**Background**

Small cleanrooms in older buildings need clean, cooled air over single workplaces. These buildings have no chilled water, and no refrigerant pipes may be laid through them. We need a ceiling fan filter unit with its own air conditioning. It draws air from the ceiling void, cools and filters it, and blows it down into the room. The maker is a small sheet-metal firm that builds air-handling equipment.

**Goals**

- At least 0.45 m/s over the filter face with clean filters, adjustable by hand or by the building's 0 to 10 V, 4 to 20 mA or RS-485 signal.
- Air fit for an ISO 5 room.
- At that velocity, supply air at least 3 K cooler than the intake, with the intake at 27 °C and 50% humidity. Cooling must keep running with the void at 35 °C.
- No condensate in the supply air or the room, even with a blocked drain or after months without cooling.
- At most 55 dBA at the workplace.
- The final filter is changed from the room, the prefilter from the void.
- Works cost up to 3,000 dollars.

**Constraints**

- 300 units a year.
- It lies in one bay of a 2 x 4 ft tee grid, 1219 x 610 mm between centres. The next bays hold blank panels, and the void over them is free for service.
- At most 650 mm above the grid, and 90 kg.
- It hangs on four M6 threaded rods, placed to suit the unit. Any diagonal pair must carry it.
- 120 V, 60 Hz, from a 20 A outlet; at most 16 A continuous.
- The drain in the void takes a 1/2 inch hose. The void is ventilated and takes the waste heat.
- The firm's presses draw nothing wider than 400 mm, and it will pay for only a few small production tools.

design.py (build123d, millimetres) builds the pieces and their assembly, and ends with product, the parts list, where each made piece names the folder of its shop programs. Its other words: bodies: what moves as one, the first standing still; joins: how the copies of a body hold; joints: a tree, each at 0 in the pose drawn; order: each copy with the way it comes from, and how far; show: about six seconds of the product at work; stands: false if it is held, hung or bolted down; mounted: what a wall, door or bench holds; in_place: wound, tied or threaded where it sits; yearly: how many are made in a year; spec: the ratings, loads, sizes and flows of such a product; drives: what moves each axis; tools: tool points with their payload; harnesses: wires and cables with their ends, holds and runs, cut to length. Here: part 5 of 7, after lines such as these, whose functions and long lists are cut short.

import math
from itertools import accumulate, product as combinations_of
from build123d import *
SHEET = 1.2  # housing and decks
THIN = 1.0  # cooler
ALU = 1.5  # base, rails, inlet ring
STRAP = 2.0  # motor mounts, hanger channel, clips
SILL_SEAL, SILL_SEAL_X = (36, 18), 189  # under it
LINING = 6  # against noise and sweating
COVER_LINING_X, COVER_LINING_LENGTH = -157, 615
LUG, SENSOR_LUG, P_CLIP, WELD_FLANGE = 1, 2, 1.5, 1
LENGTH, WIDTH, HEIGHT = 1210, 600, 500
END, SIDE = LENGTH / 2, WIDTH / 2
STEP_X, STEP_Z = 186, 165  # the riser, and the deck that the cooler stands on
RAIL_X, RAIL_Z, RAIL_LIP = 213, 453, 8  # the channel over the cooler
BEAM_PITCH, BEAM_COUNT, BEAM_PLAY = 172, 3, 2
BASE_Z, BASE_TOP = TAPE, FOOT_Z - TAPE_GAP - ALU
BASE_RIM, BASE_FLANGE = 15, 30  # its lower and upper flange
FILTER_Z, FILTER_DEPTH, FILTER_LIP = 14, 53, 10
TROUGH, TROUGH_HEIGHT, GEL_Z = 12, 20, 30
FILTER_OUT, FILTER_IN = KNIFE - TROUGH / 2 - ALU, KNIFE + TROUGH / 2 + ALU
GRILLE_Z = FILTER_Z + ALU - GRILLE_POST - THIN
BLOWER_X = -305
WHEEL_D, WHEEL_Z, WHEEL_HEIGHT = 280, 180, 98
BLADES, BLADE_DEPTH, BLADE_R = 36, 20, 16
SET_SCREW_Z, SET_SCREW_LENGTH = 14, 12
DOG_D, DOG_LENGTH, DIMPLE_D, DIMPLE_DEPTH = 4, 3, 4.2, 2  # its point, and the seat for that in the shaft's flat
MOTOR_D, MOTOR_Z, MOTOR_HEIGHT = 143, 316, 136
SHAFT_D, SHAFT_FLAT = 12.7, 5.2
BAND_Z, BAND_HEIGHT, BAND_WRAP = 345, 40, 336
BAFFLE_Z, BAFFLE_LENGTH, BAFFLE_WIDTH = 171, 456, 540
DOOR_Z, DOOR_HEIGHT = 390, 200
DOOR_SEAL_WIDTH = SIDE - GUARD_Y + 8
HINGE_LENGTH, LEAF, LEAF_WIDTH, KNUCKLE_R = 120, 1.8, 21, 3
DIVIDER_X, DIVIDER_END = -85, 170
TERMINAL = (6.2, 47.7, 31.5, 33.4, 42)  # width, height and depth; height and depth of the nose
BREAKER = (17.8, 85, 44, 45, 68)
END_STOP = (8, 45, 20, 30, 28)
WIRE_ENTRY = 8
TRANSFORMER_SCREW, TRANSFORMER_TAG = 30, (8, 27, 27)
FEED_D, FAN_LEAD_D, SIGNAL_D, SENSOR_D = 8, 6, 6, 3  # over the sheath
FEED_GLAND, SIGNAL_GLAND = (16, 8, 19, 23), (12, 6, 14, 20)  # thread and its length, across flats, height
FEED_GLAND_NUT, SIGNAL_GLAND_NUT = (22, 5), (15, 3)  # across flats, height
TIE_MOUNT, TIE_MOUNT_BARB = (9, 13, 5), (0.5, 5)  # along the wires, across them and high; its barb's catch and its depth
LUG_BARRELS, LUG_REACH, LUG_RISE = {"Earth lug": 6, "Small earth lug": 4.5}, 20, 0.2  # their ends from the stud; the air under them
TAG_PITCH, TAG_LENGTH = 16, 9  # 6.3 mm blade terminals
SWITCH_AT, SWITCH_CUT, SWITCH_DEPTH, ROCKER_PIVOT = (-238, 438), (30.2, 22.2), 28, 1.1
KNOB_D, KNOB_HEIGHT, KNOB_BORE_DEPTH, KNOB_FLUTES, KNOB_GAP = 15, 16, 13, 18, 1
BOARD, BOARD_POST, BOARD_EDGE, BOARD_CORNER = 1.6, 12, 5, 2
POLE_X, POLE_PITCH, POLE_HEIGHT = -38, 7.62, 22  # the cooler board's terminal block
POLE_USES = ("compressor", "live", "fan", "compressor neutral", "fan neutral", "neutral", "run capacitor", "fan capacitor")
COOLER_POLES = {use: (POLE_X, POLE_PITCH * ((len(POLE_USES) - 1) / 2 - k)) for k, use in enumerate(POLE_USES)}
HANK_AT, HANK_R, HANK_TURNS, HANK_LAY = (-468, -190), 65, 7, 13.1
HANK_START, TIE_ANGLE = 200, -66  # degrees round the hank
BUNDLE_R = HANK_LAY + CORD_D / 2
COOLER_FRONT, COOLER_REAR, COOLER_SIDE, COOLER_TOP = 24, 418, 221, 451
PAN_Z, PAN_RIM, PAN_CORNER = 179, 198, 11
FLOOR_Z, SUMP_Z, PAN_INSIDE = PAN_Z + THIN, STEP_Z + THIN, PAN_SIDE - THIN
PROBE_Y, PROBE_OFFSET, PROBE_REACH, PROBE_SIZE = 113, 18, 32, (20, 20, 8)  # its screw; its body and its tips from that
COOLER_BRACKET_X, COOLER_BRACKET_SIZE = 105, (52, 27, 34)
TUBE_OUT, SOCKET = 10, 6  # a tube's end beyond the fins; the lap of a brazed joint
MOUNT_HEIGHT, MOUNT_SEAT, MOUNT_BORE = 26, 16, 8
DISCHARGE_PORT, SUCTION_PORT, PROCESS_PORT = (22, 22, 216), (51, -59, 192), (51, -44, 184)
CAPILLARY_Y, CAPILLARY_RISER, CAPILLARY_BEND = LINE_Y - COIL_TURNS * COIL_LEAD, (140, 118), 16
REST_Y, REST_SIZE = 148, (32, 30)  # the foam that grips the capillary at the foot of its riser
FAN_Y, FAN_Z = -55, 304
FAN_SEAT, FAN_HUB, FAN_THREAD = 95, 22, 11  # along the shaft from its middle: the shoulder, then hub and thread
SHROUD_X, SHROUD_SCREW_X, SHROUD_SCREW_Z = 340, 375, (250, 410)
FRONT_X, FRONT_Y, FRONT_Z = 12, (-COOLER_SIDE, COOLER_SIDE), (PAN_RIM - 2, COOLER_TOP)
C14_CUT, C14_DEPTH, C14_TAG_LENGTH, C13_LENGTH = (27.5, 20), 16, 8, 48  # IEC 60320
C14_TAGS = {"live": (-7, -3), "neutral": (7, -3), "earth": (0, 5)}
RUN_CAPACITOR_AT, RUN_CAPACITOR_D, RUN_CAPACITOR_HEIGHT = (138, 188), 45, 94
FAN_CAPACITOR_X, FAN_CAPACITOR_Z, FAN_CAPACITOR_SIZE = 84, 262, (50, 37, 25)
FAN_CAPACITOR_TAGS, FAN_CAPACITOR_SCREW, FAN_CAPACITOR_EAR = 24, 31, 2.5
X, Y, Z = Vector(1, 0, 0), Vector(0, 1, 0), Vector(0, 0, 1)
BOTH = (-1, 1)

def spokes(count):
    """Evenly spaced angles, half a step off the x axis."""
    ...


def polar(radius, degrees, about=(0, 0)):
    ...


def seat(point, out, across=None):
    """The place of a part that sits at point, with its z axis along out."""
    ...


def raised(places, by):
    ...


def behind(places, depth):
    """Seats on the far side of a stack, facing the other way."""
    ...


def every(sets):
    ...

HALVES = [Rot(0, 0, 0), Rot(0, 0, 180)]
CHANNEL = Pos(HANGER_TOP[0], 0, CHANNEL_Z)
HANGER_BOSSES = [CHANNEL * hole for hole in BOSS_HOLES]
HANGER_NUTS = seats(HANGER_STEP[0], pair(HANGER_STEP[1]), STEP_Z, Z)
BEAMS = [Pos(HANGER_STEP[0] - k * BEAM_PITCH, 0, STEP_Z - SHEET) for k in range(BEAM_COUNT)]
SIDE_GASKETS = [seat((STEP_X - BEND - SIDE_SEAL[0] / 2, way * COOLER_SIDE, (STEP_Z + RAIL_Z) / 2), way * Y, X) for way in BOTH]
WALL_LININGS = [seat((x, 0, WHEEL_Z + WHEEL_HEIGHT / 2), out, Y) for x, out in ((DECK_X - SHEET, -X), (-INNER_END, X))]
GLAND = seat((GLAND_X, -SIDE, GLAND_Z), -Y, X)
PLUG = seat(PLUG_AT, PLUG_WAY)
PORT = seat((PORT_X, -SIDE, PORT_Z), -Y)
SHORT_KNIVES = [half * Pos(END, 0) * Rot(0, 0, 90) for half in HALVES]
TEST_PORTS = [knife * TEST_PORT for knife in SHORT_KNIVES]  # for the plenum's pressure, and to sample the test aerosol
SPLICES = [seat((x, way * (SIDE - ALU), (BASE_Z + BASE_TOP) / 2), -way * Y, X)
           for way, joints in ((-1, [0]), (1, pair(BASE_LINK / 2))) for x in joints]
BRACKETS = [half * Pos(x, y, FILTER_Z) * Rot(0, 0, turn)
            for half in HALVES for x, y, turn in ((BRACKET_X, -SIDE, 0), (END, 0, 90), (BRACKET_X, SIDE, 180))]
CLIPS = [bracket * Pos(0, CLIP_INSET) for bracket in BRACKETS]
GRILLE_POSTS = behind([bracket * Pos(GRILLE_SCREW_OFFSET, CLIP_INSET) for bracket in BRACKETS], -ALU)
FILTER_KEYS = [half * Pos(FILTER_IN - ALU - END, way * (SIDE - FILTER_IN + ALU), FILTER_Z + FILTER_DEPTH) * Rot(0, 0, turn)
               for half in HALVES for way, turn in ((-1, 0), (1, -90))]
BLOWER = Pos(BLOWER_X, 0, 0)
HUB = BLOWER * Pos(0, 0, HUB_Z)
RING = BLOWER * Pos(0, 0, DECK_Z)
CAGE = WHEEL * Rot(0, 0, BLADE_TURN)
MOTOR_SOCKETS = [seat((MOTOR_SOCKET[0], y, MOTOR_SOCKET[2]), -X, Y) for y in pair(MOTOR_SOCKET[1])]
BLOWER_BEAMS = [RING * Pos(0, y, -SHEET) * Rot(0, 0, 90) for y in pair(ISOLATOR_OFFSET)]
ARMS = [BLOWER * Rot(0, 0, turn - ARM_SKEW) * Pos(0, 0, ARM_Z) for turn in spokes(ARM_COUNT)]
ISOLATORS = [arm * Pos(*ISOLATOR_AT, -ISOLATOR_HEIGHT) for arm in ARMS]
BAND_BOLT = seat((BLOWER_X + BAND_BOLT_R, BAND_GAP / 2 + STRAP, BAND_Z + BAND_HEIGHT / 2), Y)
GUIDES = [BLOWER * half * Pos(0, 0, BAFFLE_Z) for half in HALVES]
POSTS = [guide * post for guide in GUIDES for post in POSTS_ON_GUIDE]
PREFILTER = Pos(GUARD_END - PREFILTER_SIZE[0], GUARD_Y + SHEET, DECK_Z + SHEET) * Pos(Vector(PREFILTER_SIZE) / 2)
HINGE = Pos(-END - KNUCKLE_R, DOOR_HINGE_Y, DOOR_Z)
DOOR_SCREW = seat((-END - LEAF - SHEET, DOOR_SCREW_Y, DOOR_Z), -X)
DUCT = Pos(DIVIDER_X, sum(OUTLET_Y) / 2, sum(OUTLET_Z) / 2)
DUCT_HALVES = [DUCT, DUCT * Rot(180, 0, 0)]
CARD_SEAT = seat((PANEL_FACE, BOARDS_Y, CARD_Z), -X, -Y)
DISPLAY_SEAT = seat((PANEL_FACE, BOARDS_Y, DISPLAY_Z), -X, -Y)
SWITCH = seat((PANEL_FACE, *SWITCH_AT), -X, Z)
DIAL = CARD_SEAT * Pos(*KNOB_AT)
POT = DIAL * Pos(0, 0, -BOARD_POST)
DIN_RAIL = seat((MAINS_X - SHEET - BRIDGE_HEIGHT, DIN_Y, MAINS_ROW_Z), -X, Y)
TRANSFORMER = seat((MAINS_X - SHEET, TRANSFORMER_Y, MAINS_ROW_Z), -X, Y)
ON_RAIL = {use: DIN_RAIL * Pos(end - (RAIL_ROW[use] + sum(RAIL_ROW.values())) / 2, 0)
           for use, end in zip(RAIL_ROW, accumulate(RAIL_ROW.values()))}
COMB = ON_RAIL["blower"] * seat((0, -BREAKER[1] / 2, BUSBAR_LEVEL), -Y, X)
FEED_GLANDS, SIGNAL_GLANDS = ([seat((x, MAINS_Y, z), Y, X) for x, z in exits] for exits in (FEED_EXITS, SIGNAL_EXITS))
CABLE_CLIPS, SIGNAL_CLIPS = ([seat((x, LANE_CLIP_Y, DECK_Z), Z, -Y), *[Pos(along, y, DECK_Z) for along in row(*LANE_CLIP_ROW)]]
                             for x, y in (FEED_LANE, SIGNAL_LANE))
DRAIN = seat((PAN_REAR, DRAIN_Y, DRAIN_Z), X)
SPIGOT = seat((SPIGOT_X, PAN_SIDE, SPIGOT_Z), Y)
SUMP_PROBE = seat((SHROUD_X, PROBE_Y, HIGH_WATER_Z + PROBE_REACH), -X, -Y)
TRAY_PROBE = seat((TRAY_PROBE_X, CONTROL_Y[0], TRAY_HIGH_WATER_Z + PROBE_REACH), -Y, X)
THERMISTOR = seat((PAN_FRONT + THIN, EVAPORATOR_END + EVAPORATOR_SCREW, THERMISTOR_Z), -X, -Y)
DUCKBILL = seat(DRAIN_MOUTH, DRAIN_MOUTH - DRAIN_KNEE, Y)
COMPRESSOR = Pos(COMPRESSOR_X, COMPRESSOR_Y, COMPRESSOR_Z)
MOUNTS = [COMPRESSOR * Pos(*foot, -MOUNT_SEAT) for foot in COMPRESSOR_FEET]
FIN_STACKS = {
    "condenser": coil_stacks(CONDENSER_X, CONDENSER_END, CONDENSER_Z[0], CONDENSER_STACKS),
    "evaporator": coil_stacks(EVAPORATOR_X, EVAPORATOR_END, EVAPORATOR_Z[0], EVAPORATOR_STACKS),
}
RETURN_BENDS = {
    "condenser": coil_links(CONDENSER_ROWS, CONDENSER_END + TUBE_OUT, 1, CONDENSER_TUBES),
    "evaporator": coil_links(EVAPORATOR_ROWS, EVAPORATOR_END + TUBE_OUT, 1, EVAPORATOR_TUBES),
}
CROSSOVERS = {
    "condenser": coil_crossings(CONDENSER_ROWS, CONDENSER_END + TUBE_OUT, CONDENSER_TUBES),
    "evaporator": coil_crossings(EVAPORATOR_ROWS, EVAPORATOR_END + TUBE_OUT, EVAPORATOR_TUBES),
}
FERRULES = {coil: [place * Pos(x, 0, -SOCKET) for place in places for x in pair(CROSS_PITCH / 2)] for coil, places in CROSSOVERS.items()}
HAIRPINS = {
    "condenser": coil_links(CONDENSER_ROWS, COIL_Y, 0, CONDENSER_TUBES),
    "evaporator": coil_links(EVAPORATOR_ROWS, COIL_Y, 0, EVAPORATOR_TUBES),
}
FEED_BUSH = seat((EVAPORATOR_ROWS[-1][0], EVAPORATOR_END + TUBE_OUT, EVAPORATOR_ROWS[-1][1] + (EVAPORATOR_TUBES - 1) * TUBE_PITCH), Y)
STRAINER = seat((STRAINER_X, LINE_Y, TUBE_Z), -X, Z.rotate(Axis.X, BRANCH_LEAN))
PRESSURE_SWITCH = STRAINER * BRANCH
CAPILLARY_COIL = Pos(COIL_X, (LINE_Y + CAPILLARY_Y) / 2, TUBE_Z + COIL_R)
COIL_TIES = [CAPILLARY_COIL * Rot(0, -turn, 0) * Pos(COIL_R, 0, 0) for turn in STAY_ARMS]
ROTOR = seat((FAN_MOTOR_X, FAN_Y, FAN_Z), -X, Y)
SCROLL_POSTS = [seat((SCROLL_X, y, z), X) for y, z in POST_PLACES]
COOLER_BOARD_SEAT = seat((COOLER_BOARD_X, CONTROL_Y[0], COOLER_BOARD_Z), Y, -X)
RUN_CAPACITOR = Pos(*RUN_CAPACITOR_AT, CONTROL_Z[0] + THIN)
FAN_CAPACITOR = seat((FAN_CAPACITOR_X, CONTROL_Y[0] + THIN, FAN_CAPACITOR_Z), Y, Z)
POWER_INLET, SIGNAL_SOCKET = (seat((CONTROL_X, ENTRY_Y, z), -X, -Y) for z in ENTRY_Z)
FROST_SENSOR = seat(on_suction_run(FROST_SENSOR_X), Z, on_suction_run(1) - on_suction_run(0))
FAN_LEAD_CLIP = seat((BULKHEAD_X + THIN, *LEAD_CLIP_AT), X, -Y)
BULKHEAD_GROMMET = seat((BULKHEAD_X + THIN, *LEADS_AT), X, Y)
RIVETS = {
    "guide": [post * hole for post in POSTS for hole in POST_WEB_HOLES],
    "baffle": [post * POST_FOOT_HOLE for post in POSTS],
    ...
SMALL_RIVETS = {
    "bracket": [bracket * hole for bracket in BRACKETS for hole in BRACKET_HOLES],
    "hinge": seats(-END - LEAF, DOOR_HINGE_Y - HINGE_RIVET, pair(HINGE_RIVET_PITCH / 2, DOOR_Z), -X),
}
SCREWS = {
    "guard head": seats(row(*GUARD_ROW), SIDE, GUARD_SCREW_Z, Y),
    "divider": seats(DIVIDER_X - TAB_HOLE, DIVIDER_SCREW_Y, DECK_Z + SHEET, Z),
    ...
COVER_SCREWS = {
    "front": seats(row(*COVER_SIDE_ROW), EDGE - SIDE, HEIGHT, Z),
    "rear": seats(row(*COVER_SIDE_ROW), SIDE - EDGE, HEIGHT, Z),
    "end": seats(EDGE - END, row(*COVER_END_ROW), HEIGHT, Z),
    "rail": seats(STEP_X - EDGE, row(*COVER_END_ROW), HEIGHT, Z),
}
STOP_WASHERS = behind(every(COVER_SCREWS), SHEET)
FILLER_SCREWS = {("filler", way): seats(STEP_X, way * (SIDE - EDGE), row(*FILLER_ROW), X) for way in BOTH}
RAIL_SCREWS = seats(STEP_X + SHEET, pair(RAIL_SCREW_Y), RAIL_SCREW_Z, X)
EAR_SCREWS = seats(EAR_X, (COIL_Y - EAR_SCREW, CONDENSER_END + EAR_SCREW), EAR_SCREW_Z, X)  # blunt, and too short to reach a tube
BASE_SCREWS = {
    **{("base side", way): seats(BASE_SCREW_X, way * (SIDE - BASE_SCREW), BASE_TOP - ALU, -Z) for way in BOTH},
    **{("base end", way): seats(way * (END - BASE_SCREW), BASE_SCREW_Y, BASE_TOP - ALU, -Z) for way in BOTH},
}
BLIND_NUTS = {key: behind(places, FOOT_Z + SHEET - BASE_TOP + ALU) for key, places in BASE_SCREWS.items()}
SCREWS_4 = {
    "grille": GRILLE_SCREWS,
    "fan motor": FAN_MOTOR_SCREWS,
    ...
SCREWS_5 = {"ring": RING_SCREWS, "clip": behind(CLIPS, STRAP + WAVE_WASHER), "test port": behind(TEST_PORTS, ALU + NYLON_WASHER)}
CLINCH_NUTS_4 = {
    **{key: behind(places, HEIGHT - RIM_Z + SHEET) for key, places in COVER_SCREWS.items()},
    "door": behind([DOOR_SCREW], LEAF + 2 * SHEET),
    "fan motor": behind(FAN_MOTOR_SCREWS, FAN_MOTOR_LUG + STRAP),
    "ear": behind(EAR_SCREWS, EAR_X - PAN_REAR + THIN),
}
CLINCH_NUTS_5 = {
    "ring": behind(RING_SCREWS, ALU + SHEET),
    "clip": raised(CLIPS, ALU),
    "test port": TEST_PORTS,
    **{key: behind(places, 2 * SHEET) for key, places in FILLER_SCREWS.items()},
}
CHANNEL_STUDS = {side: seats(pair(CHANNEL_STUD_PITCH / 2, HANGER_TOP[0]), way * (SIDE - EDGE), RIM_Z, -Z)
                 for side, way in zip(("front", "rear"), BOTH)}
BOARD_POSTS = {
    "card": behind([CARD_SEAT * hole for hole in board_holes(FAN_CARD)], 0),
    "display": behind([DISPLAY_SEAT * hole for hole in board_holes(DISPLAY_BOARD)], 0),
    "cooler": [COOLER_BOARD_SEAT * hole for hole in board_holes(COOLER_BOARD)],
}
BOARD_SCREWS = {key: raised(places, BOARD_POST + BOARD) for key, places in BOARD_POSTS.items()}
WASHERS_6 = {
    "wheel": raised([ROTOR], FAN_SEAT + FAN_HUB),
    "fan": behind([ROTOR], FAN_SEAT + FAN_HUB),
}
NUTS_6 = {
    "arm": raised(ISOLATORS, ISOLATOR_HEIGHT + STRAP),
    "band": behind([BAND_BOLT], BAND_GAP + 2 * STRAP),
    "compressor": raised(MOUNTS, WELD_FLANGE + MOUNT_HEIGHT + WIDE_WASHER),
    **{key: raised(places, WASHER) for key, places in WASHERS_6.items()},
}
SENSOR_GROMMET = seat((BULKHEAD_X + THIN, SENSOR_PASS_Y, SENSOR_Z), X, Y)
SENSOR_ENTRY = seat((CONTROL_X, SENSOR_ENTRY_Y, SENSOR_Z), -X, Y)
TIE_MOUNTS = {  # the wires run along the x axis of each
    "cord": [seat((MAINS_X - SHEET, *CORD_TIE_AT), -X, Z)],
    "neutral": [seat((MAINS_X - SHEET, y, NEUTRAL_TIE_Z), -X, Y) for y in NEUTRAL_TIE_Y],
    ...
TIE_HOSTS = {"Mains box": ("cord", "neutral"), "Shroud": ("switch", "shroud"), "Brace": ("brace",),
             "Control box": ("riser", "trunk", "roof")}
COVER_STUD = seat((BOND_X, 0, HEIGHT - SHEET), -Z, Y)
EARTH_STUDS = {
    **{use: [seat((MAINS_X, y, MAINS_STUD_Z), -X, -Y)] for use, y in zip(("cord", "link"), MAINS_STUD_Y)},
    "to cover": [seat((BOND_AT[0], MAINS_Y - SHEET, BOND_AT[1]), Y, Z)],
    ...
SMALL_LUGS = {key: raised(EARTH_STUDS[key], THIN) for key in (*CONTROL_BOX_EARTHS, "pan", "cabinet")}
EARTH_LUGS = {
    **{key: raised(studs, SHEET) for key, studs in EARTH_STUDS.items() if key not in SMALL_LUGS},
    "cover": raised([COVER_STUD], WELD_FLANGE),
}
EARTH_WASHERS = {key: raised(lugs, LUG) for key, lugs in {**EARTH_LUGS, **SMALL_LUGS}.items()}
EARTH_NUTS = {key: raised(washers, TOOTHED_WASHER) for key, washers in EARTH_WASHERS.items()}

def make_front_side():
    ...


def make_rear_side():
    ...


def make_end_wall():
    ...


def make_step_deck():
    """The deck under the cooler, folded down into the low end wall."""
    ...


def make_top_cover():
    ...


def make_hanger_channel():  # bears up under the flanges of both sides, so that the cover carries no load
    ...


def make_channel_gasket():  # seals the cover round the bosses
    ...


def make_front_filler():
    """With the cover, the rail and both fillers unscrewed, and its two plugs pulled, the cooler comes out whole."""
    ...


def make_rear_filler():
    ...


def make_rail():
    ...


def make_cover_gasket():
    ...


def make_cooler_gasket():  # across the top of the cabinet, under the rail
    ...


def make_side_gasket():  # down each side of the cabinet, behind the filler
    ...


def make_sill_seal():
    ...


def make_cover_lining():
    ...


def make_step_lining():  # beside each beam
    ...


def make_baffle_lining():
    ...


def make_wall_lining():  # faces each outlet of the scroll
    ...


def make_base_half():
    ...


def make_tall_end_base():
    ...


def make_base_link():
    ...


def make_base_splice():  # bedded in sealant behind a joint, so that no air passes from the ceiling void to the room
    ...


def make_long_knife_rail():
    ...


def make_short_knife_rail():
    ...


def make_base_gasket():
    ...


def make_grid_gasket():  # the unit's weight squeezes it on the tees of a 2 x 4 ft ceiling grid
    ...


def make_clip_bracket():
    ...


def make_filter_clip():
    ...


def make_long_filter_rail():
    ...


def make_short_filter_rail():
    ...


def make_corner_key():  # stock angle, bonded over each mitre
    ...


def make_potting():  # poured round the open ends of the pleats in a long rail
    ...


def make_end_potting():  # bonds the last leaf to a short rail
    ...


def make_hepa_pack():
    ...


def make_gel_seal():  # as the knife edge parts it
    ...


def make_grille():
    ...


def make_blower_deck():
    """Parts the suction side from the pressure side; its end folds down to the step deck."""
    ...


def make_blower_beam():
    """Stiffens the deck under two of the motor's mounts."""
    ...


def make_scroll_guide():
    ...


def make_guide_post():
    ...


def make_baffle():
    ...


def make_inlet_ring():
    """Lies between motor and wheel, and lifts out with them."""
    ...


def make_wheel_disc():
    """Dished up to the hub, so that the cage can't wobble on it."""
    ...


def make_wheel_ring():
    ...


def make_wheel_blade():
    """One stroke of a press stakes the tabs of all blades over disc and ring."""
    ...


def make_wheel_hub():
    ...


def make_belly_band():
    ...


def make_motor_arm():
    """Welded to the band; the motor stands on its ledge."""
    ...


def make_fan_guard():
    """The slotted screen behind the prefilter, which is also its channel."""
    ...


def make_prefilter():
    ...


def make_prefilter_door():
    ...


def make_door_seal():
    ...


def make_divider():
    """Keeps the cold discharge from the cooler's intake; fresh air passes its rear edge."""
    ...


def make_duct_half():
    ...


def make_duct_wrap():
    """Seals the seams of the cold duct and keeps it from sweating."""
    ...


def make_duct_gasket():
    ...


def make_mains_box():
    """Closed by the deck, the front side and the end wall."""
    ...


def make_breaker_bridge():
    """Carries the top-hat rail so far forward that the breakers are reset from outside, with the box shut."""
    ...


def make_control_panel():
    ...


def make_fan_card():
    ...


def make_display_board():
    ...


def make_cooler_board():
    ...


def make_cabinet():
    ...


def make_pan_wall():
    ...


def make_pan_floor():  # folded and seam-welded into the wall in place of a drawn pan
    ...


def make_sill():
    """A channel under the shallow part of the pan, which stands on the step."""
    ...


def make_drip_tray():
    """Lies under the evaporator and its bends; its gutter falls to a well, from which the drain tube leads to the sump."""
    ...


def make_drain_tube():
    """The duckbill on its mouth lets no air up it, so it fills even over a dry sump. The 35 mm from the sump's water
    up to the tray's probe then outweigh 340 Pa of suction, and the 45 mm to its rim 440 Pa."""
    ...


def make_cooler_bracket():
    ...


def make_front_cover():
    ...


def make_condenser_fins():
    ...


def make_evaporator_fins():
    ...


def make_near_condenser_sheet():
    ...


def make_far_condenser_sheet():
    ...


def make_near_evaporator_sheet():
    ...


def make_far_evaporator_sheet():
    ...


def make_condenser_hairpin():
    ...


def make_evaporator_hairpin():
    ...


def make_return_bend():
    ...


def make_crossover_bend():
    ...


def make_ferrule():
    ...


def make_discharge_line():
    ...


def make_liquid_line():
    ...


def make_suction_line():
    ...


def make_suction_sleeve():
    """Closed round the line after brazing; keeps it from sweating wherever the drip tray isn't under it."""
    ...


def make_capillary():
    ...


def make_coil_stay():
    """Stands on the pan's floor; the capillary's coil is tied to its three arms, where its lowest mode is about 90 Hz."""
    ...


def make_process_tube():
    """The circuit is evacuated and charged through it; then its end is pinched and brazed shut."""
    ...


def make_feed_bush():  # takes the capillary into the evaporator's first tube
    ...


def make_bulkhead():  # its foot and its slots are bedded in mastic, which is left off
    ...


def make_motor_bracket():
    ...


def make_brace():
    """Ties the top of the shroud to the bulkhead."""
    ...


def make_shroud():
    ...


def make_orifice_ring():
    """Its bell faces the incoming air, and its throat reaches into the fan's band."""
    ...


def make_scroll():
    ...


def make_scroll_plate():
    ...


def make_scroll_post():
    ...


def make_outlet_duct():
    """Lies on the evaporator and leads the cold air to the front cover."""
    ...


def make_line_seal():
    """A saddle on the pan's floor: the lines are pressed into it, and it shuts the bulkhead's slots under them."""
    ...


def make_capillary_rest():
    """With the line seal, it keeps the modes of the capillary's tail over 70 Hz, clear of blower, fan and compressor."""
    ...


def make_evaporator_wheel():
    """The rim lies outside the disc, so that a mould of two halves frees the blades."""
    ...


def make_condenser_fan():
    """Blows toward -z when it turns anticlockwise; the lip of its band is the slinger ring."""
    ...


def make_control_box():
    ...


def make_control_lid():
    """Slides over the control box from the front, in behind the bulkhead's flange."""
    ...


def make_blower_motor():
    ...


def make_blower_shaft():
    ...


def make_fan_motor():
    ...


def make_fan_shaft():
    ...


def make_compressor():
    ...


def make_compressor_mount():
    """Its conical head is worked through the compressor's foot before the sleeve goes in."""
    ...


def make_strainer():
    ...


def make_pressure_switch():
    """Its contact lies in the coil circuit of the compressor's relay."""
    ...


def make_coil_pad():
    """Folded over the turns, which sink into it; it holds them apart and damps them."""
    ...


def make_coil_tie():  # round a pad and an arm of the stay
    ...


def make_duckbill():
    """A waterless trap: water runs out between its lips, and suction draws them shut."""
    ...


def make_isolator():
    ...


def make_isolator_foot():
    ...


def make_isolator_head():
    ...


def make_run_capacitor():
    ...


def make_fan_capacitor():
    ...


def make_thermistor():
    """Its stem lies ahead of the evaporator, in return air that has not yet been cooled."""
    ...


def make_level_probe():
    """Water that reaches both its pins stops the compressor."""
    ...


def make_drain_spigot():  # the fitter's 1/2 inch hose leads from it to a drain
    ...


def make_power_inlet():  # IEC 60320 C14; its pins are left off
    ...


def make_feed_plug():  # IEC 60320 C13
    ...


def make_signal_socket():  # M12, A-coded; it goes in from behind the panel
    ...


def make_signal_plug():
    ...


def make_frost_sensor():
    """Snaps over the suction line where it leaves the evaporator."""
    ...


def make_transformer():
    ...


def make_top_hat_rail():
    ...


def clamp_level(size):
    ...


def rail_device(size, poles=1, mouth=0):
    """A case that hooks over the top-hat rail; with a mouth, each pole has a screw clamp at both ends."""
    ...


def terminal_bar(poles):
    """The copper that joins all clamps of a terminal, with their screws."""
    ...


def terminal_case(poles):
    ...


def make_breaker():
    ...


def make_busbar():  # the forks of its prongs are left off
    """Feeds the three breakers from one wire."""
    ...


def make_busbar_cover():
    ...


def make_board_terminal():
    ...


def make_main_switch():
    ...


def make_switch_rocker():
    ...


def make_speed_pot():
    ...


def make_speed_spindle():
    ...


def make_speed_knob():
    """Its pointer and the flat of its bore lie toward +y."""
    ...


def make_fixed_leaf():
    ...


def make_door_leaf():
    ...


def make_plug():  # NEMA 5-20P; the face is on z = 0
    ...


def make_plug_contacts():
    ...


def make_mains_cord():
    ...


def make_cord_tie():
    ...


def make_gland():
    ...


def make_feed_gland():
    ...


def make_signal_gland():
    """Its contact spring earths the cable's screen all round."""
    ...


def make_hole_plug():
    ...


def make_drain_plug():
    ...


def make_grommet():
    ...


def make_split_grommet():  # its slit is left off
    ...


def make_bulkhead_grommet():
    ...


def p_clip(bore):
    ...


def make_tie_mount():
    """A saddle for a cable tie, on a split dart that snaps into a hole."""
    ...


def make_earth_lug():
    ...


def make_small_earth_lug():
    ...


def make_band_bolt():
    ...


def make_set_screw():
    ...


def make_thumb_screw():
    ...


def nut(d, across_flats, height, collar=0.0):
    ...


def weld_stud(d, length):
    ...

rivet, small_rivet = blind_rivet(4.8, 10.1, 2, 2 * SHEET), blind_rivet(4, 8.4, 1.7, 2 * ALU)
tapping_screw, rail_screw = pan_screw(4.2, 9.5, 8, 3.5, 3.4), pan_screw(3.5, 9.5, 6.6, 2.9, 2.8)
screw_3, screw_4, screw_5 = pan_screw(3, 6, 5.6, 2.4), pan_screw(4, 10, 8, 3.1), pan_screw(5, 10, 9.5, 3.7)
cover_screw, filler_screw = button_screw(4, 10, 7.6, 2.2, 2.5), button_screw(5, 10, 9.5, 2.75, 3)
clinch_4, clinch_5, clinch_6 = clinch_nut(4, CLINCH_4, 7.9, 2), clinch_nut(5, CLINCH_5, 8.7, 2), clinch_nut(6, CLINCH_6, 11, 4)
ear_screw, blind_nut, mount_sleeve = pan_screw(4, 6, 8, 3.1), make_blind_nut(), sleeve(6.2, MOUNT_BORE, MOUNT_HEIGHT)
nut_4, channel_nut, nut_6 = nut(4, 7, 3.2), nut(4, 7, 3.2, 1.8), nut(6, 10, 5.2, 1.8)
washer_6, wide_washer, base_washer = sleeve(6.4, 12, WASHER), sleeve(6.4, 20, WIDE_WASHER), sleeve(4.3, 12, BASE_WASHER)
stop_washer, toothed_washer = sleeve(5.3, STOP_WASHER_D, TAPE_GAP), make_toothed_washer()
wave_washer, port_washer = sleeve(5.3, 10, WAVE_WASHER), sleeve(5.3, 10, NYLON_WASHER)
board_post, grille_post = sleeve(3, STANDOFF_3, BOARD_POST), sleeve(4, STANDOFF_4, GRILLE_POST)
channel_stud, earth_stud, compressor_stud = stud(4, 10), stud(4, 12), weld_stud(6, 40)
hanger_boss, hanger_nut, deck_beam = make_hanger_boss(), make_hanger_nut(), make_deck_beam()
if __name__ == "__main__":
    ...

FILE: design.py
    side_gasket, step_lining, wall_lining = make_side_gasket(), make_step_lining(), make_wall_lining()
    base_splice, clip_bracket, filter_clip = make_base_splice(), make_clip_bracket(), make_filter_clip()
    long_knife, short_knife = make_long_knife_rail(), make_short_knife_rail()
    long_rail, short_rail = make_long_filter_rail(), make_short_filter_rail()
    corner_key, potting, end_potting = make_corner_key(), make_potting(), make_end_potting()
    scroll_guide, guide_post, duct_half = make_scroll_guide(), make_guide_post(), make_duct_half()
    wheel_blade, motor_arm, blower_beam = make_wheel_blade(), make_motor_arm(), make_blower_beam()
    isolator, isolator_foot, isolator_head = make_isolator(), make_isolator_foot(), make_isolator_head()
    end_stop, breaker = rail_device(END_STOP), make_breaker()
    twin_terminal, twin_bar = terminal_case(2), terminal_bar(2)
    cable_clip, signal_clip, tie_mount = p_clip(FEED_D), p_clip(SIGNAL_D), make_tie_mount()
    feed_gland, feed_gland_nut = make_feed_gland(), nut(FEED_GLAND[0], *FEED_GLAND_NUT)
    signal_gland, signal_gland_nut = make_signal_gland(), nut(SIGNAL_GLAND[0], *SIGNAL_GLAND_NUT)
    earth_lug, small_earth_lug = make_earth_lug(), make_small_earth_lug()
    condenser_fins, evaporator_fins = make_condenser_fins(), make_evaporator_fins()
    condenser_hairpin, evaporator_hairpin = make_condenser_hairpin(), make_evaporator_hairpin()
    return_bend, crossover, ferrule = make_return_bend(), make_crossover_bend(), make_ferrule()
    compressor_mount, scroll_post, cooler_bracket = make_compressor_mount(), make_scroll_post(), make_cooler_bracket()
    coil_pad, coil_tie, level_probe = make_coil_pad(), make_coil_tie(), make_level_probe()

    assembly = Compound(children=[
        Location() * make_step_deck(),  # Step deck-1
        Location() * make_front_side(),  # Front side-1
        Location() * make_rear_side(),  # Rear side-1
        Location() * make_end_wall(),  # End wall-1
        Location() * make_top_cover(),  # Top cover-1
        CHANNEL * make_hanger_channel(),  # Hanger channel-1
        *[place * hanger_boss for place in HANGER_BOSSES],  # Hanger boss
        CHANNEL * make_channel_gasket(),  # Channel gasket-1
        *[place * deck_beam for place in BEAMS],  # Deck beam
        Location() * make_front_filler(),  # Front filler-1
        Location() * make_rear_filler(),  # Rear filler-1
        Location() * make_rail(),  # Rail-1
        Location() * make_cover_gasket(),  # Cover gasket-1
        Pos((STEP_X + RAIL_X) / 2 - SHEET, 0, COOLER_TOP) * make_cooler_gasket(),  # Cooler gasket-1
        *[place * side_gasket for place in SIDE_GASKETS],  # Side gasket
        Pos(SILL_SEAL_X, 0, PAN_Z - THIN) * Rot(180, 0, 0) * make_sill_seal(),  # Sill seal-1
        Pos(COVER_LINING_X, 0, HEIGHT - SHEET - LINING) * make_cover_lining(),  # Cover lining-1
        *[place * Pos(-BEAM_PITCH / 2, 0, -LINING) * step_lining for place in BEAMS],  # Step lining
        Pos(BLOWER_X, 0, BAFFLE_Z - SHEET - LINING) * make_baffle_lining(),  # Baffle lining-1
        *[place * wall_lining for place in WALL_LININGS],  # Wall lining
        PORT * make_hole_plug(),  # Hole plug-1

        Location() * make_base_half(),  # Base half-1
        Location() * make_tall_end_base(),  # Tall end base-1
        Location() * make_base_link(),  # Base link-1
        *[place * base_splice for place in SPLICES],  # Base splice
        *[half * Pos(0, -SIDE) * long_knife for half in HALVES],  # Long knife rail
        *[place * short_knife for place in SHORT_KNIVES],  # Short knife rail

        Pos(0, 0, BASE_TOP + ALU) * make_base_gasket(),  # Base gasket-1
        Location() * make_grid_gasket(),  # Grid gasket-1
        *[place * clip_bracket for place in BRACKETS],  # Clip bracket
        *[place * filter_clip for place in CLIPS],  # Filter clip
        *[half * Pos(0, -SIDE, FILTER_Z) * long_rail for half in HALVES],  # Long filter rail
        *[half * Pos(END, 0, FILTER_Z) * Rot(0, 0, 90) * short_rail for half in HALVES],  # Short filter rail
        *[place * corner_key for place in FILTER_KEYS],  # Corner key
        Pos(0, 0, FILTER_Z + ALU) * make_hepa_pack(),  # HEPA pack-1
        *[half * seat((0, FILTER_IN - SIDE, FILTER_Z + FILTER_DEPTH / 2), Y, X) * potting for half in HALVES],  # Potting
        *[half * seat((END - FILTER_IN, 0, FILTER_Z + FILTER_DEPTH / 2), -X, Y) * end_potting for half in HALVES],  # End potting
        Pos(0, 0, GEL_Z) * make_gel_seal(),  # Gel seal-1
        Pos(0, 0, GRILLE_Z) * make_grille(),  # Grille-1

        Location() * make_blower_deck(),  # Blower deck-1
        *[place * blower_beam for place in BLOWER_BEAMS],  # Blower beam
        *[place * scroll_guide for place in GUIDES],  # Scroll guide
        *[place * guide_post for place in POSTS],  # Guide post
        Location() * make_baffle(),  # Baffle-1
        RING * make_inlet_ring(),  # Inlet ring-1
        CAGE * make_wheel_disc(),  # Wheel disc-1
        CAGE * Pos(0, 0, WHEEL_HEIGHT - SHEET) * make_wheel_ring(),  # Wheel ring-1
        *[CAGE * Rot(0, 0, 360 * k / BLADES) * wheel_blade for k in range(BLADES)],  # Wheel blade
        HUB * make_wheel_hub(),  # Wheel hub-1
        HUB * seat((SHAFT_FLAT - DIMPLE_DEPTH + SET_SCREW_LENGTH, 0, SET_SCREW_Z), X) * make_set_screw(),  # Set screw-1
        BLOWER * Pos(0, 0, MOTOR_Z) * make_blower_motor(),  # Blower motor-1
        BLOWER * Pos(0, 0, MOTOR_Z) * make_blower_shaft(),  # Blower shaft-1
        BLOWER * Pos(0, 0, BAND_Z) * make_belly_band(),  # Belly band-1
        BAND_BOLT * make_band_bolt(),  # Band bolt-1
        *[place * motor_arm for place in ARMS],  # Motor arm
        *[place * isolator for place in ISOLATORS],  # Isolator
        *[place * isolator_foot for place in ISOLATORS],  # Isolator foot
        *[place * isolator_head for place in ISOLATORS],  # Isolator head
        Location() * make_fan_guard(),  # Fan guard-1
        PREFILTER * make_prefilter(),  # Prefilter-1
        HINGE * make_prefilter_door(),  # Prefilter door-1
        seat((-END - LEAF, SIDE - DOOR_SEAL_WIDTH / 2, DOOR_Z), X, Y) * make_door_seal(),  # Door seal-1
        HINGE * make_fixed_leaf(),  # Fixed leaf-1
        HINGE * make_door_leaf(),  # Door leaf-1
        DOOR_SCREW * make_thumb_screw(),  # Thumb screw-1
        Location() * make_divider(),  # Divider-1
        *[place * duct_half for place in DUCT_HALVES],  # Duct half
        DUCT * make_duct_wrap(),  # Duct wrap-1
        DUCT * seat((FRONT_X - DIVIDER_X, 0, 0), -X, Y) * make_duct_gasket(),  # Duct gasket-1

        Location() * make_mains_box(),  # Mains box-1
        Location() * make_control_panel(),  # Control panel-1
        CARD_SEAT * Pos(0, 0, -BOARD_POST - BOARD) * make_fan_card(),  # Fan card-1
        DISPLAY_SEAT * Pos(0, 0, -BOARD_POST - BOARD) * make_display_board(),  # Display board-1
        POT * make_speed_pot(),  # Speed pot-1
        POT * make_speed_spindle(),  # Speed spindle-1
        DIAL * Pos(0, 0, KNOB_GAP) * make_speed_knob(),  # Speed knob-1
        SWITCH * make_main_switch(),  # Main switch-1
        SWITCH * make_switch_rocker(),  # Switch rocker-1
        DIN_RAIL * make_breaker_bridge(),  # Breaker bridge-1
        DIN_RAIL * make_top_hat_rail(),  # Top-hat rail-1
        *[ON_RAIL[use] * end_stop for use in ("near stop", "far stop")],  # End stop
        ON_RAIL["live"] * terminal_case(1),  # Live terminal-1
        ON_RAIL["live"] * terminal_bar(1),  # Live bar-1
        ON_RAIL["neutral"] * twin_terminal,  # Neutral terminal-1
        ON_RAIL["neutral"] * twin_bar,  # Neutral bar-1
        ON_RAIL["earth"] * twin_terminal,  # Earth terminal-1
        ON_RAIL["earth"] * twin_bar,  # Earth bar-1
        ON_RAIL["cooler"] * breaker,  # Cooler breaker-1
        ON_RAIL["blower"] * breaker,  # Blower breaker-1
        ON_RAIL["control"] * breaker,  # Control breaker-1
        COMB * make_busbar(),  # Busbar-1
        COMB * make_busbar_cover(),  # Busbar cover-1
        TRANSFORMER * make_transformer(),  # Transformer-1
        GLAND * make_gland(),  # Cable gland-1
        behind([GLAND], SHEET)[0] * nut(20, 26, 6),  # Gland nut-1
        PLUG * make_plug(),  # Mains plug-1
        PLUG * make_plug_contacts(),  # Plug contacts-1
        Location() * make_mains_cord(),  # Mains cord-1
        Pos(*polar(HANK_R, TIE_ANGLE, HANK_AT), HEIGHT + BUNDLE_R) * Rot(0, 0, TIE_ANGLE) * make_cord_tie(),  # Cord tie-1

        Location() * make_cabinet(),  # Cabinet-1
        Location() * make_pan_wall(),  # Pan wall-1
        Location() * make_pan_floor(),  # Pan floor-1
        Location() * make_sill(),  # Sill-1
        Location() * make_drip_tray(),  # Drip tray-1
        DRAIN * make_drain_plug(),  # Drain plug-1
        Location() * make_drain_tube(),  # Drain tube-1
        DUCKBILL * make_duckbill(),  # Duckbill-1
        SPIGOT * make_drain_spigot(),  # Drain spigot-1
        *[Pos(COOLER_BRACKET_X, 0, STEP_Z) * half * Pos(0, COOLER_SIDE) * cooler_bracket for half in HALVES],  # Cooler bracket
        Location() * make_front_cover(),  # Front cover-1
        *[place * condenser_fins for place in FIN_STACKS["condenser"]],  # Condenser fins
        *[place * evaporator_fins for place in FIN_STACKS["evaporator"]],  # Evaporator fins
        Location() * make_near_condenser_sheet(),  # Near condenser sheet-1
        Location() * make_far_condenser_sheet(),  # Far condenser sheet-1
        Location() * make_near_evaporator_sheet(),  # Near evaporator sheet-1
        Location() * make_far_evaporator_sheet(),  # Far evaporator sheet-1
        *[place * condenser_hairpin for place in HAIRPINS["condenser"]],  # Condenser hairpin
        *[place * evaporator_hairpin for place in HAIRPINS["evaporator"]],  # Evaporator hairpin
        *[place * return_bend for place in every(RETURN_BENDS)],  # Return bend
        *[place * crossover for place in every(CROSSOVERS)],  # Crossover bend
        *[place * ferrule for place in every(FERRULES)],  # Ferrule
        COMPRESSOR * make_compressor(),  # Compressor-1
        *[place * compressor_mount for place in MOUNTS],  # Compressor mount
        *[place * mount_sleeve for place in raised(MOUNTS, WELD_FLANGE)],  # Mount sleeve
        Location() * make_discharge_line(),  # Discharge line-1
        Location() * make_liquid_line(),  # Liquid line-1
        STRAINER * make_strainer(),  # Strainer-1
        PRESSURE_SWITCH * make_pressure_switch(),  # Pressure switch-1
        Location() * make_capillary(),  # Capillary-1
        CAPILLARY_COIL * make_coil_stay(),  # Coil stay-1
        *[place * coil_pad for place in COIL_TIES],  # Coil pad
        *[place * coil_tie for place in COIL_TIES],  # Coil tie
        FEED_BUSH * make_feed_bush(),  # Feed bush-1
        Location() * make_suction_line(),  # Suction line-1
        Location() * make_suction_sleeve(),  # Suction sleeve-1
        COMPRESSOR * Pos(*PROCESS_PORT) * Pos(0, 0, -SOCKET) * make_process_tube(),  # Process tube-1
        Location() * make_bulkhead(),  # Bulkhead-1
        Location() * make_motor_bracket(),  # Motor bracket-1
        Location() * make_brace(),  # Brace-1
        Location() * make_shroud(),  # Shroud-1
        seat((SHROUD_X, FAN_Y, FAN_Z), -X) * make_orifice_ring(),  # Orifice ring-1
        Location() * make_scroll(),  # Scroll-1
        Location() * make_scroll_plate(),  # Scroll plate-1
        *[place * scroll_post for place in SCROLL_POSTS],  # Scroll post
        Location() * make_outlet_duct(),  # Outlet duct-1
        Location() * make_line_seal(),  # Line seal-1
        Pos(CAPILLARY_RISER[0], REST_Y, FLOOR_Z) * make_capillary_rest(),  # Capillary rest-1
        ROTOR * make_fan_motor(),  # Fan motor-1
        ROTOR * make_fan_shaft(),  # Fan shaft-1
        ROTOR * Pos(0, 0, FAN_SEAT) * make_evaporator_wheel(),  # Evaporator wheel-1
        ROTOR * Pos(0, 0, -FAN_SEAT) * make_condenser_fan(),  # Condenser fan-1
        Location() * make_control_box(),  # Control box-1
        Location() * make_control_lid(),  # Control lid-1
        COOLER_BOARD_SEAT * Pos(0, 0, BOARD_POST) * make_cooler_board(),  # Cooler board-1
        COOLER_BOARD_SEAT * Pos(POLE_X, 0, BOARD_POST + BOARD) * make_board_terminal(),  # Board terminal-1
        RUN_CAPACITOR * make_run_capacitor(),  # Run capacitor-1
        behind([RUN_CAPACITOR], THIN)[0] * nut(8, 13, 4),  # Capacitor nut-1
        FAN_CAPACITOR * make_fan_capacitor(),  # Fan capacitor-1
        THERMISTOR * make_thermistor(),  # Thermistor-1
        FROST_SENSOR * make_frost_sensor(),  # Frost sensor-1
        *[place * level_probe for place in (SUMP_PROBE, TRAY_PROBE)],  # Level probe
        POWER_INLET * make_power_inlet(),  # Power inlet-1
        POWER_INLET * make_feed_plug(),  # Feed plug-1
        SIGNAL_SOCKET * make_signal_socket(),  # Signal socket-1
        SIGNAL_SOCKET * nut(16, 19, 3),  # Socket nut-1
        SIGNAL_SOCKET * make_signal_plug(),  # Signal plug-1

        *[place * feed_gland for place in FEED_GLANDS],  # Feed gland
        *[place * feed_gland_nut for place in behind(FEED_GLANDS, SHEET)],  # Feed gland nut
        *[place * signal_gland for place in SIGNAL_GLANDS],  # Signal gland
        *[place * signal_gland_nut for place in behind(SIGNAL_GLANDS, SHEET)],  # Signal gland nut
        SENSOR_GROMMET * make_grommet(),  # Grommet-1
        SENSOR_ENTRY * make_split_grommet(),  # Split grommet-1
        BULKHEAD_GROMMET * make_bulkhead_grommet(),  # Bulkhead grommet-1
        *[place * cable_clip for place in CABLE_CLIPS],  # Cable clip
        *[place * signal_clip for place in SIGNAL_CLIPS],  # Signal clip
        FAN_LEAD_CLIP * p_clip(FAN_LEAD_D),  # Lead clip-1
        *[place * tie_mount for place in every(TIE_MOUNTS)],  # Tie mount
        *[place * earth_stud for place in every(EARTH_STUDS)],  # Earth stud
        COVER_STUD * weld_stud(4, 12),  # Cover earth stud-1
        *[place * earth_lug for place in every(EARTH_LUGS)],  # Earth lug
        *[place * small_earth_lug for place in every(SMALL_LUGS)],  # Small earth lug
        *[place * toothed_washer for place in every(EARTH_WASHERS)],  # Toothed washer
        *[place * nut_4 for place in every(EARTH_NUTS)],  # Earth nut
        *[place * channel_stud for place in every(CHANNEL_STUDS)],  # Channel stud
        *[place * channel_nut for place in raised(every(CHANNEL_STUDS), SHEET + STRAP)],  # Channel nut
        *[place * rivet for place in every(RIVETS)],  # Rivet
        *[place * small_rivet for place in every(SMALL_RIVETS)],  # Small rivet
        *[place * tapping_screw for place in every(SCREWS)],  # Tapping screw
        *[place * rail_screw for place in RAIL_SCREWS],  # Rail screw
        *[place * cover_screw for place in every(COVER_SCREWS)],  # Cover screw
        *[place * filler_screw for place in every(FILLER_SCREWS)],  # Filler screw
        *[place * screw_3 for place in every(BOARD_SCREWS)],  # Board screw
        *[place * screw_4 for place in every(SCREWS_4)],  # Screw M4
        *[place * screw_5 for place in every(SCREWS_5)],  # Screw M5
        *[place * ear_screw for place in EAR_SCREWS],  # Ear screw
        *[place * clinch_4 for place in every(CLINCH_NUTS_4)],  # Clinch nut M4
        *[place * clinch_5 for place in every(CLINCH_NUTS_5)],  # Clinch nut M5
        *[place * clinch_6 for place in behind(ISOLATORS, 2 * SHEET)],  # Clinch nut M6
        *[place * blind_nut for place in every(BLIND_NUTS)],  # Blind nut
        *[place * hanger_nut for place in HANGER_NUTS],  # Hanger nut
        *[place * nut_6 for place in every(NUTS_6)],  # Lock nut
        *[place * washer_6 for place in every(WASHERS_6)],  # Washer
        *[place * wide_washer for place in raised(MOUNTS, WELD_FLANGE + MOUNT_HEIGHT)],  # Wide washer
        *[place * base_washer for place in every(BASE_SCREWS)],  # Base washer
        *[place * stop_washer for place in STOP_WASHERS],  # Stop washer
        *[place * wave_washer for place in behind(CLIPS, STRAP)],  # Wave washer
        *[place * port_washer for place in behind(TEST_PORTS, ALU)],  # Port washer
        *[place * board_post for place in every(BOARD_POSTS)],  # Board standoff
        *[place * grille_post for place in GRILLE_POSTS],  # Grille standoff
        *[place * compressor_stud for place in MOUNTS],  # Compressor stud
    ])


# ---------------------------------------------------------------- product

SETS = {
    "Rivet": RIVETS, "Small rivet": SMALL_RIVETS, "Tapping screw": SCREWS, "Cover screw": COVER_SCREWS, "Filler screw": FILLER_SCREWS,
    "Screw M4": SCREWS_4, "Screw M5": SCREWS_5, "Clinch nut M4": CLINCH_NUTS_4, "Clinch nut M5": CLINCH_NUTS_5,
    "Board screw": BOARD_SCREWS, "Board standoff": BOARD_POSTS, "Lock nut": NUTS_6, "Washer": WASHERS_6,
    "Earth stud": EARTH_STUDS, "Earth lug": EARTH_LUGS, "Small earth lug": SMALL_LUGS, "Toothed washer": EARTH_WASHERS,
    "Earth nut": EARTH_NUTS, "Tie mount": TIE_MOUNTS,
    "Channel stud": CHANNEL_STUDS, "Channel nut": CHANNEL_STUDS, "Return bend": RETURN_BENDS,
    "Crossover bend": CROSSOVERS, "Ferrule": FERRULES, "Blind nut": BLIND_NUTS, "Base washer": BASE_SCREWS,
}


def copies(piece, count):
    return [f"{piece}-{k + 1}" for k in range(count)]


def named(piece, *keys):
    """The copies of a piece that belong to some of its sets."""
    owners = [owner for owner, places in SETS[piece].items() for _ in places]
    return [name for name, owner in zip(copies(piece, len(owners)), owners) if owner in keys]


def made(material, finish, *names, **more):
    return {name: {"folder": name.lower().replace(" ", "_"), "material": material, "finish": finish, **more} for name in names}


def bought(name, material, finish, grams, **more):
    return {"bought": name, "material": material, "finish": finish, "grams": grams, **more}

def thread(male, d, pitch, start, end):
    return {"male": male, "d": d, "pitch": pitch, "from": [0, 0, start], "to": [0, 0, end]}


def joined(how, host, *guests):
    return [[guest, host, how] for guest in guests]


def joint(name, kind, at, axis, **more):
    return {"name": name, "type": kind, "on": "frame", "moves": name, "at": list(at), "axis": list(axis), **more}


def put(way, travel, *names):
    return {"put": list(names), "from": [round(v, 4) for v in way], "travel": travel}


def steer(path, *names):
    """A step of several straight moves, given from the place outward."""
    return {"put": list(names), "path": [list(move) for move in path]}


def group(name, first, *steps):
    return {"group": name, "steps": [{"put": [first]}, *steps]}


def fit(piece, *keys, through=False):
    """The steps that put sets of fasteners in along their axes; studs and standoffs come through the sheet from behind."""
    ways = {}
    for key in keys:
        for name, place in zip(named(piece, key), SETS[piece][key]):
            way = Plane(place).z_dir * (-1 if through else 1)
            ways.setdefault(tuple(round(v, 4) for v in way), []).append(name)
    return [put(way, 18, *names) for way, names in ways.items()]


def screwed(*keys):
    return fit("Tapping screw", *keys)


def nutted(key):
    return [*fit("Washer", key), *fit("Lock nut", key)]


def lug_piece(key):
    return "Small earth lug" if key in SMALL_LUGS else "Earth lug"


def earthed(key, *path):
    """Lug, washer and nut go straight on their stud, or reach it by a path."""
    pieces = (lug_piece(key), "Toothed washer", "Earth nut")
    return [step for piece in pieces for step in ([steer(path, *named(piece, key))] if path else fit(piece, key))]


def lane_steps(piece):
    """The clips go round their cable and are screwed down; they pass the end wall's rim and the hanger channel."""
    screws = named("Tapping screw", piece.lower())
    return [steer([40 * Z, aside * X, 200 * Z], *some)
            for names in (copies(piece, len(screws)), screws) for aside, some in ((10, names[:1]), (30, names[1:]))]


def mounts_in(host):
    return fit("Tie mount", *TIE_HOSTS[host])


def each_side(*names):
    return [(name, way) for name in names for way in BOTH]


def coil_group(name, length, *inserts):
    coil = name.lower()
    first, *others = copies(f"{name} fins", len(FIN_STACKS[coil]))
    return group(coil, first, *[put(-Y, 10, stack) for stack in others],
                 put(-Y, 20, f"Near {coil} sheet-1"), put(Y, 20, f"Far {coil} sheet-1"), *inserts,
                 put(-Y, length + 20, *copies(f"{name} hairpin", len(HAIRPINS[coil]))),
                 *fit("Return bend", coil), *fit("Ferrule", coil), *fit("Crossover bend", coil))


def coil_joins(name, first_line, last_line):
    """The hairpins are expanded into fins and tube sheets, and brazed into one run: up a row, across, and down the next."""
    coil = name.lower()
    hairpins, ends = copies(f"{name} hairpin", len(HAIRPINS[coil])), [first_line, *named("Ferrule", coil), last_line]
    bends, per_row = iter(named("Return bend", coil)), 2 * len(hairpins) // len(ends)
    joins = [[named("Crossover bend", coil)[k // 2], ferrule, "solder"] for k, ferrule in enumerate(ends[1:-1])]
    for host in (*copies(f"{name} fins", len(FIN_STACKS[coil])), f"Near {coil} sheet-1", f"Far {coil} sheet-1"):
        joins += joined("crimp", host, *hairpins)
    for k, (start, end) in enumerate(zip(ends[::2], ends[1::2])):
        run = hairpins[k * per_row:(k + 1) * per_row]
        low, high = (end, start) if k % 2 else (start, end)
        joins += [[low, run[0], "solder"], [high, run[-1], "solder"]]
        for lower, upper, bend in zip(run, run[1:], bends):
            joins += [[bend, lower, "solder"], [bend, upper, "solder"]]
    return joins


def bracket_steps():
    steps = []
    for k, (place, insert) in enumerate(zip(BRACKETS, named("Clinch nut M5", "clip")), 1):
        steps.append(group(f"bracket {k}", f"Clip bracket-{k}", put(Z, 25, insert, f"Grille standoff-{k}")))
        steps.append(steer([Plane(place).y_dir * BASE_RIM, -45 * Z], f"@bracket {k}"))
    return steps


def spot(place, x, y, z):
    return (place * Pos(x, y, z)).position


# ---------------------------------------------------------------- wiring

def xyz(vector):
    return [round(v, 2) + 0.0 for v in vector]


def way_in(place, way):
    return xyz(spot(place, *way) - place.position)


def terminal(copy, by, place, at, out, **more):
    """Where wires end on a piece; at and out are in the frame of its seat."""
    return {"on": copy, "by": by, "at": xyz(spot(place, *at)), "out": way_in(place, out), **more}


def header(board, ref, **more):
    return {"board": f"{board}-1", "ref": ref, **more}


def clamp(use, level, across=0):
    """A screw clamp of a terminal on the rail; each takes one wire, in a ferrule."""
    mouth = (across, level * TERMINAL[1] / 2, clamp_level(TERMINAL))
    return terminal(f"{use.title()} terminal-1", "ferrule", ON_RAIL[use], mouth, level * Y)


def breaker_clamp(load, level):
    inside = (0, level * (BREAKER[1] / 2 - WIRE_ENTRY), clamp_level(BREAKER))
    return terminal(f"{load.title()} breaker-1", "ferrule", ON_RAIL[load], inside, level * Y)


def cooler_pole(use):
    """A screw clamp of the plug on the cooler board's J1; each takes one wire, in a ferrule."""
    return terminal("Board terminal-1", "ferrule", COOLER_BOARD_SEAT, (*COOLER_POLES[use], BOARD_POST + BOARD + POLE_HEIGHT), Z,
                    **header("Cooler board", "J1", fitted_in_place=True))


def pole_number(use):
    return POLE_USES.index(use) + 1


def before_pole(use, y, *corners):
    """Corners on the level of a pole: those given by x and y, and then the one in front of it."""
    x, _, z = cooler_pole(use)["at"]
    return [(*corner, z) for corner in (*corners, (x, y))]


def ring(key):
    piece = lug_piece(key)
    post = "Cover earth stud-1" if key == "cover" else named("Earth stud", key)[0]
    return terminal(post, "ring M4", SETS[piece][key][0], (LUG_REACH, 0, LUG_BARRELS[piece] / 2 + LUG_RISE), X, drawn=named(piece, key)[0])


def switch_tag(way):
    return terminal("Main switch-1", "flag 6.3", SWITCH, (way * TAG_PITCH / 2, 0, -SWITCH_DEPTH - TAG_LENGTH / 2), way * Y)


def transformer_tag(way, level):
    across, tip, height = TRANSFORMER_TAG
    return terminal("Transformer-1", "spade 4.8", TRANSFORMER, (way * across, level * tip, height), level * Y)


def run_capacitor_tag(way):
    return terminal("Run capacitor-1", "spade 6.3", RUN_CAPACITOR, (way * TAG_PITCH / 2, 0, RUN_CAPACITOR_HEIGHT + TAG_LENGTH), Z)


def fan_capacitor_tag(way):
    return terminal("Fan capacitor-1", "spade 6.3", FAN_CAPACITOR, (way * FAN_CAPACITOR_TAGS / 2, 0, FAN_CAPACITOR_SIZE[2] + TAG_LENGTH), Z)


def inlet_tag(use):
    return terminal("Power inlet-1", "spade 6.3", POWER_INLET, (*C14_TAGS[use], -C14_DEPTH - C14_TAG_LENGTH), -Z)


def probe_lead(number, place):
    return terminal(f"Level probe-{number}", "lead", place, (PROBE_OFFSET, PROBE_SIZE[1] / 2, PROBE_SIZE[2] / 2), Y)


def leads(copy, place, radius, *names):
    """The wires that a unit comes with, in a ring about the z axis of a seat."""
    pins = {name: xyz(spot(place, *polar(radius, turn), 0)) for name, turn in zip(names, spokes(len(names)))}
    return terminal(copy, "lead", place, (0, 0, 0), Z, pins=pins)


def motor_socket(number, by):
    place = BLOWER * Pos(0, 0, MOTOR_Z) * MOTOR_SOCKETS[number]
    return terminal("Blower motor-1", by, place, (0, 0, 0), Z, row=way_in(place, X))


def breakout(at, along):
    return {"at": xyz(at), "along": xyz(along)}


def stripped(at, along):
    """Where a sheath ends and its cores part."""
    return {"by": "strip", **breakout(at, along)}


def tied(key, number, bundle):
    place = TIE_MOUNTS[key][number]
    return {"tie": named("Tie mount", key)[number], "at": xyz(spot(place, 0, 0, TIE_MOUNT[2] + bundle / 2)), "along": way_in(place, X)}
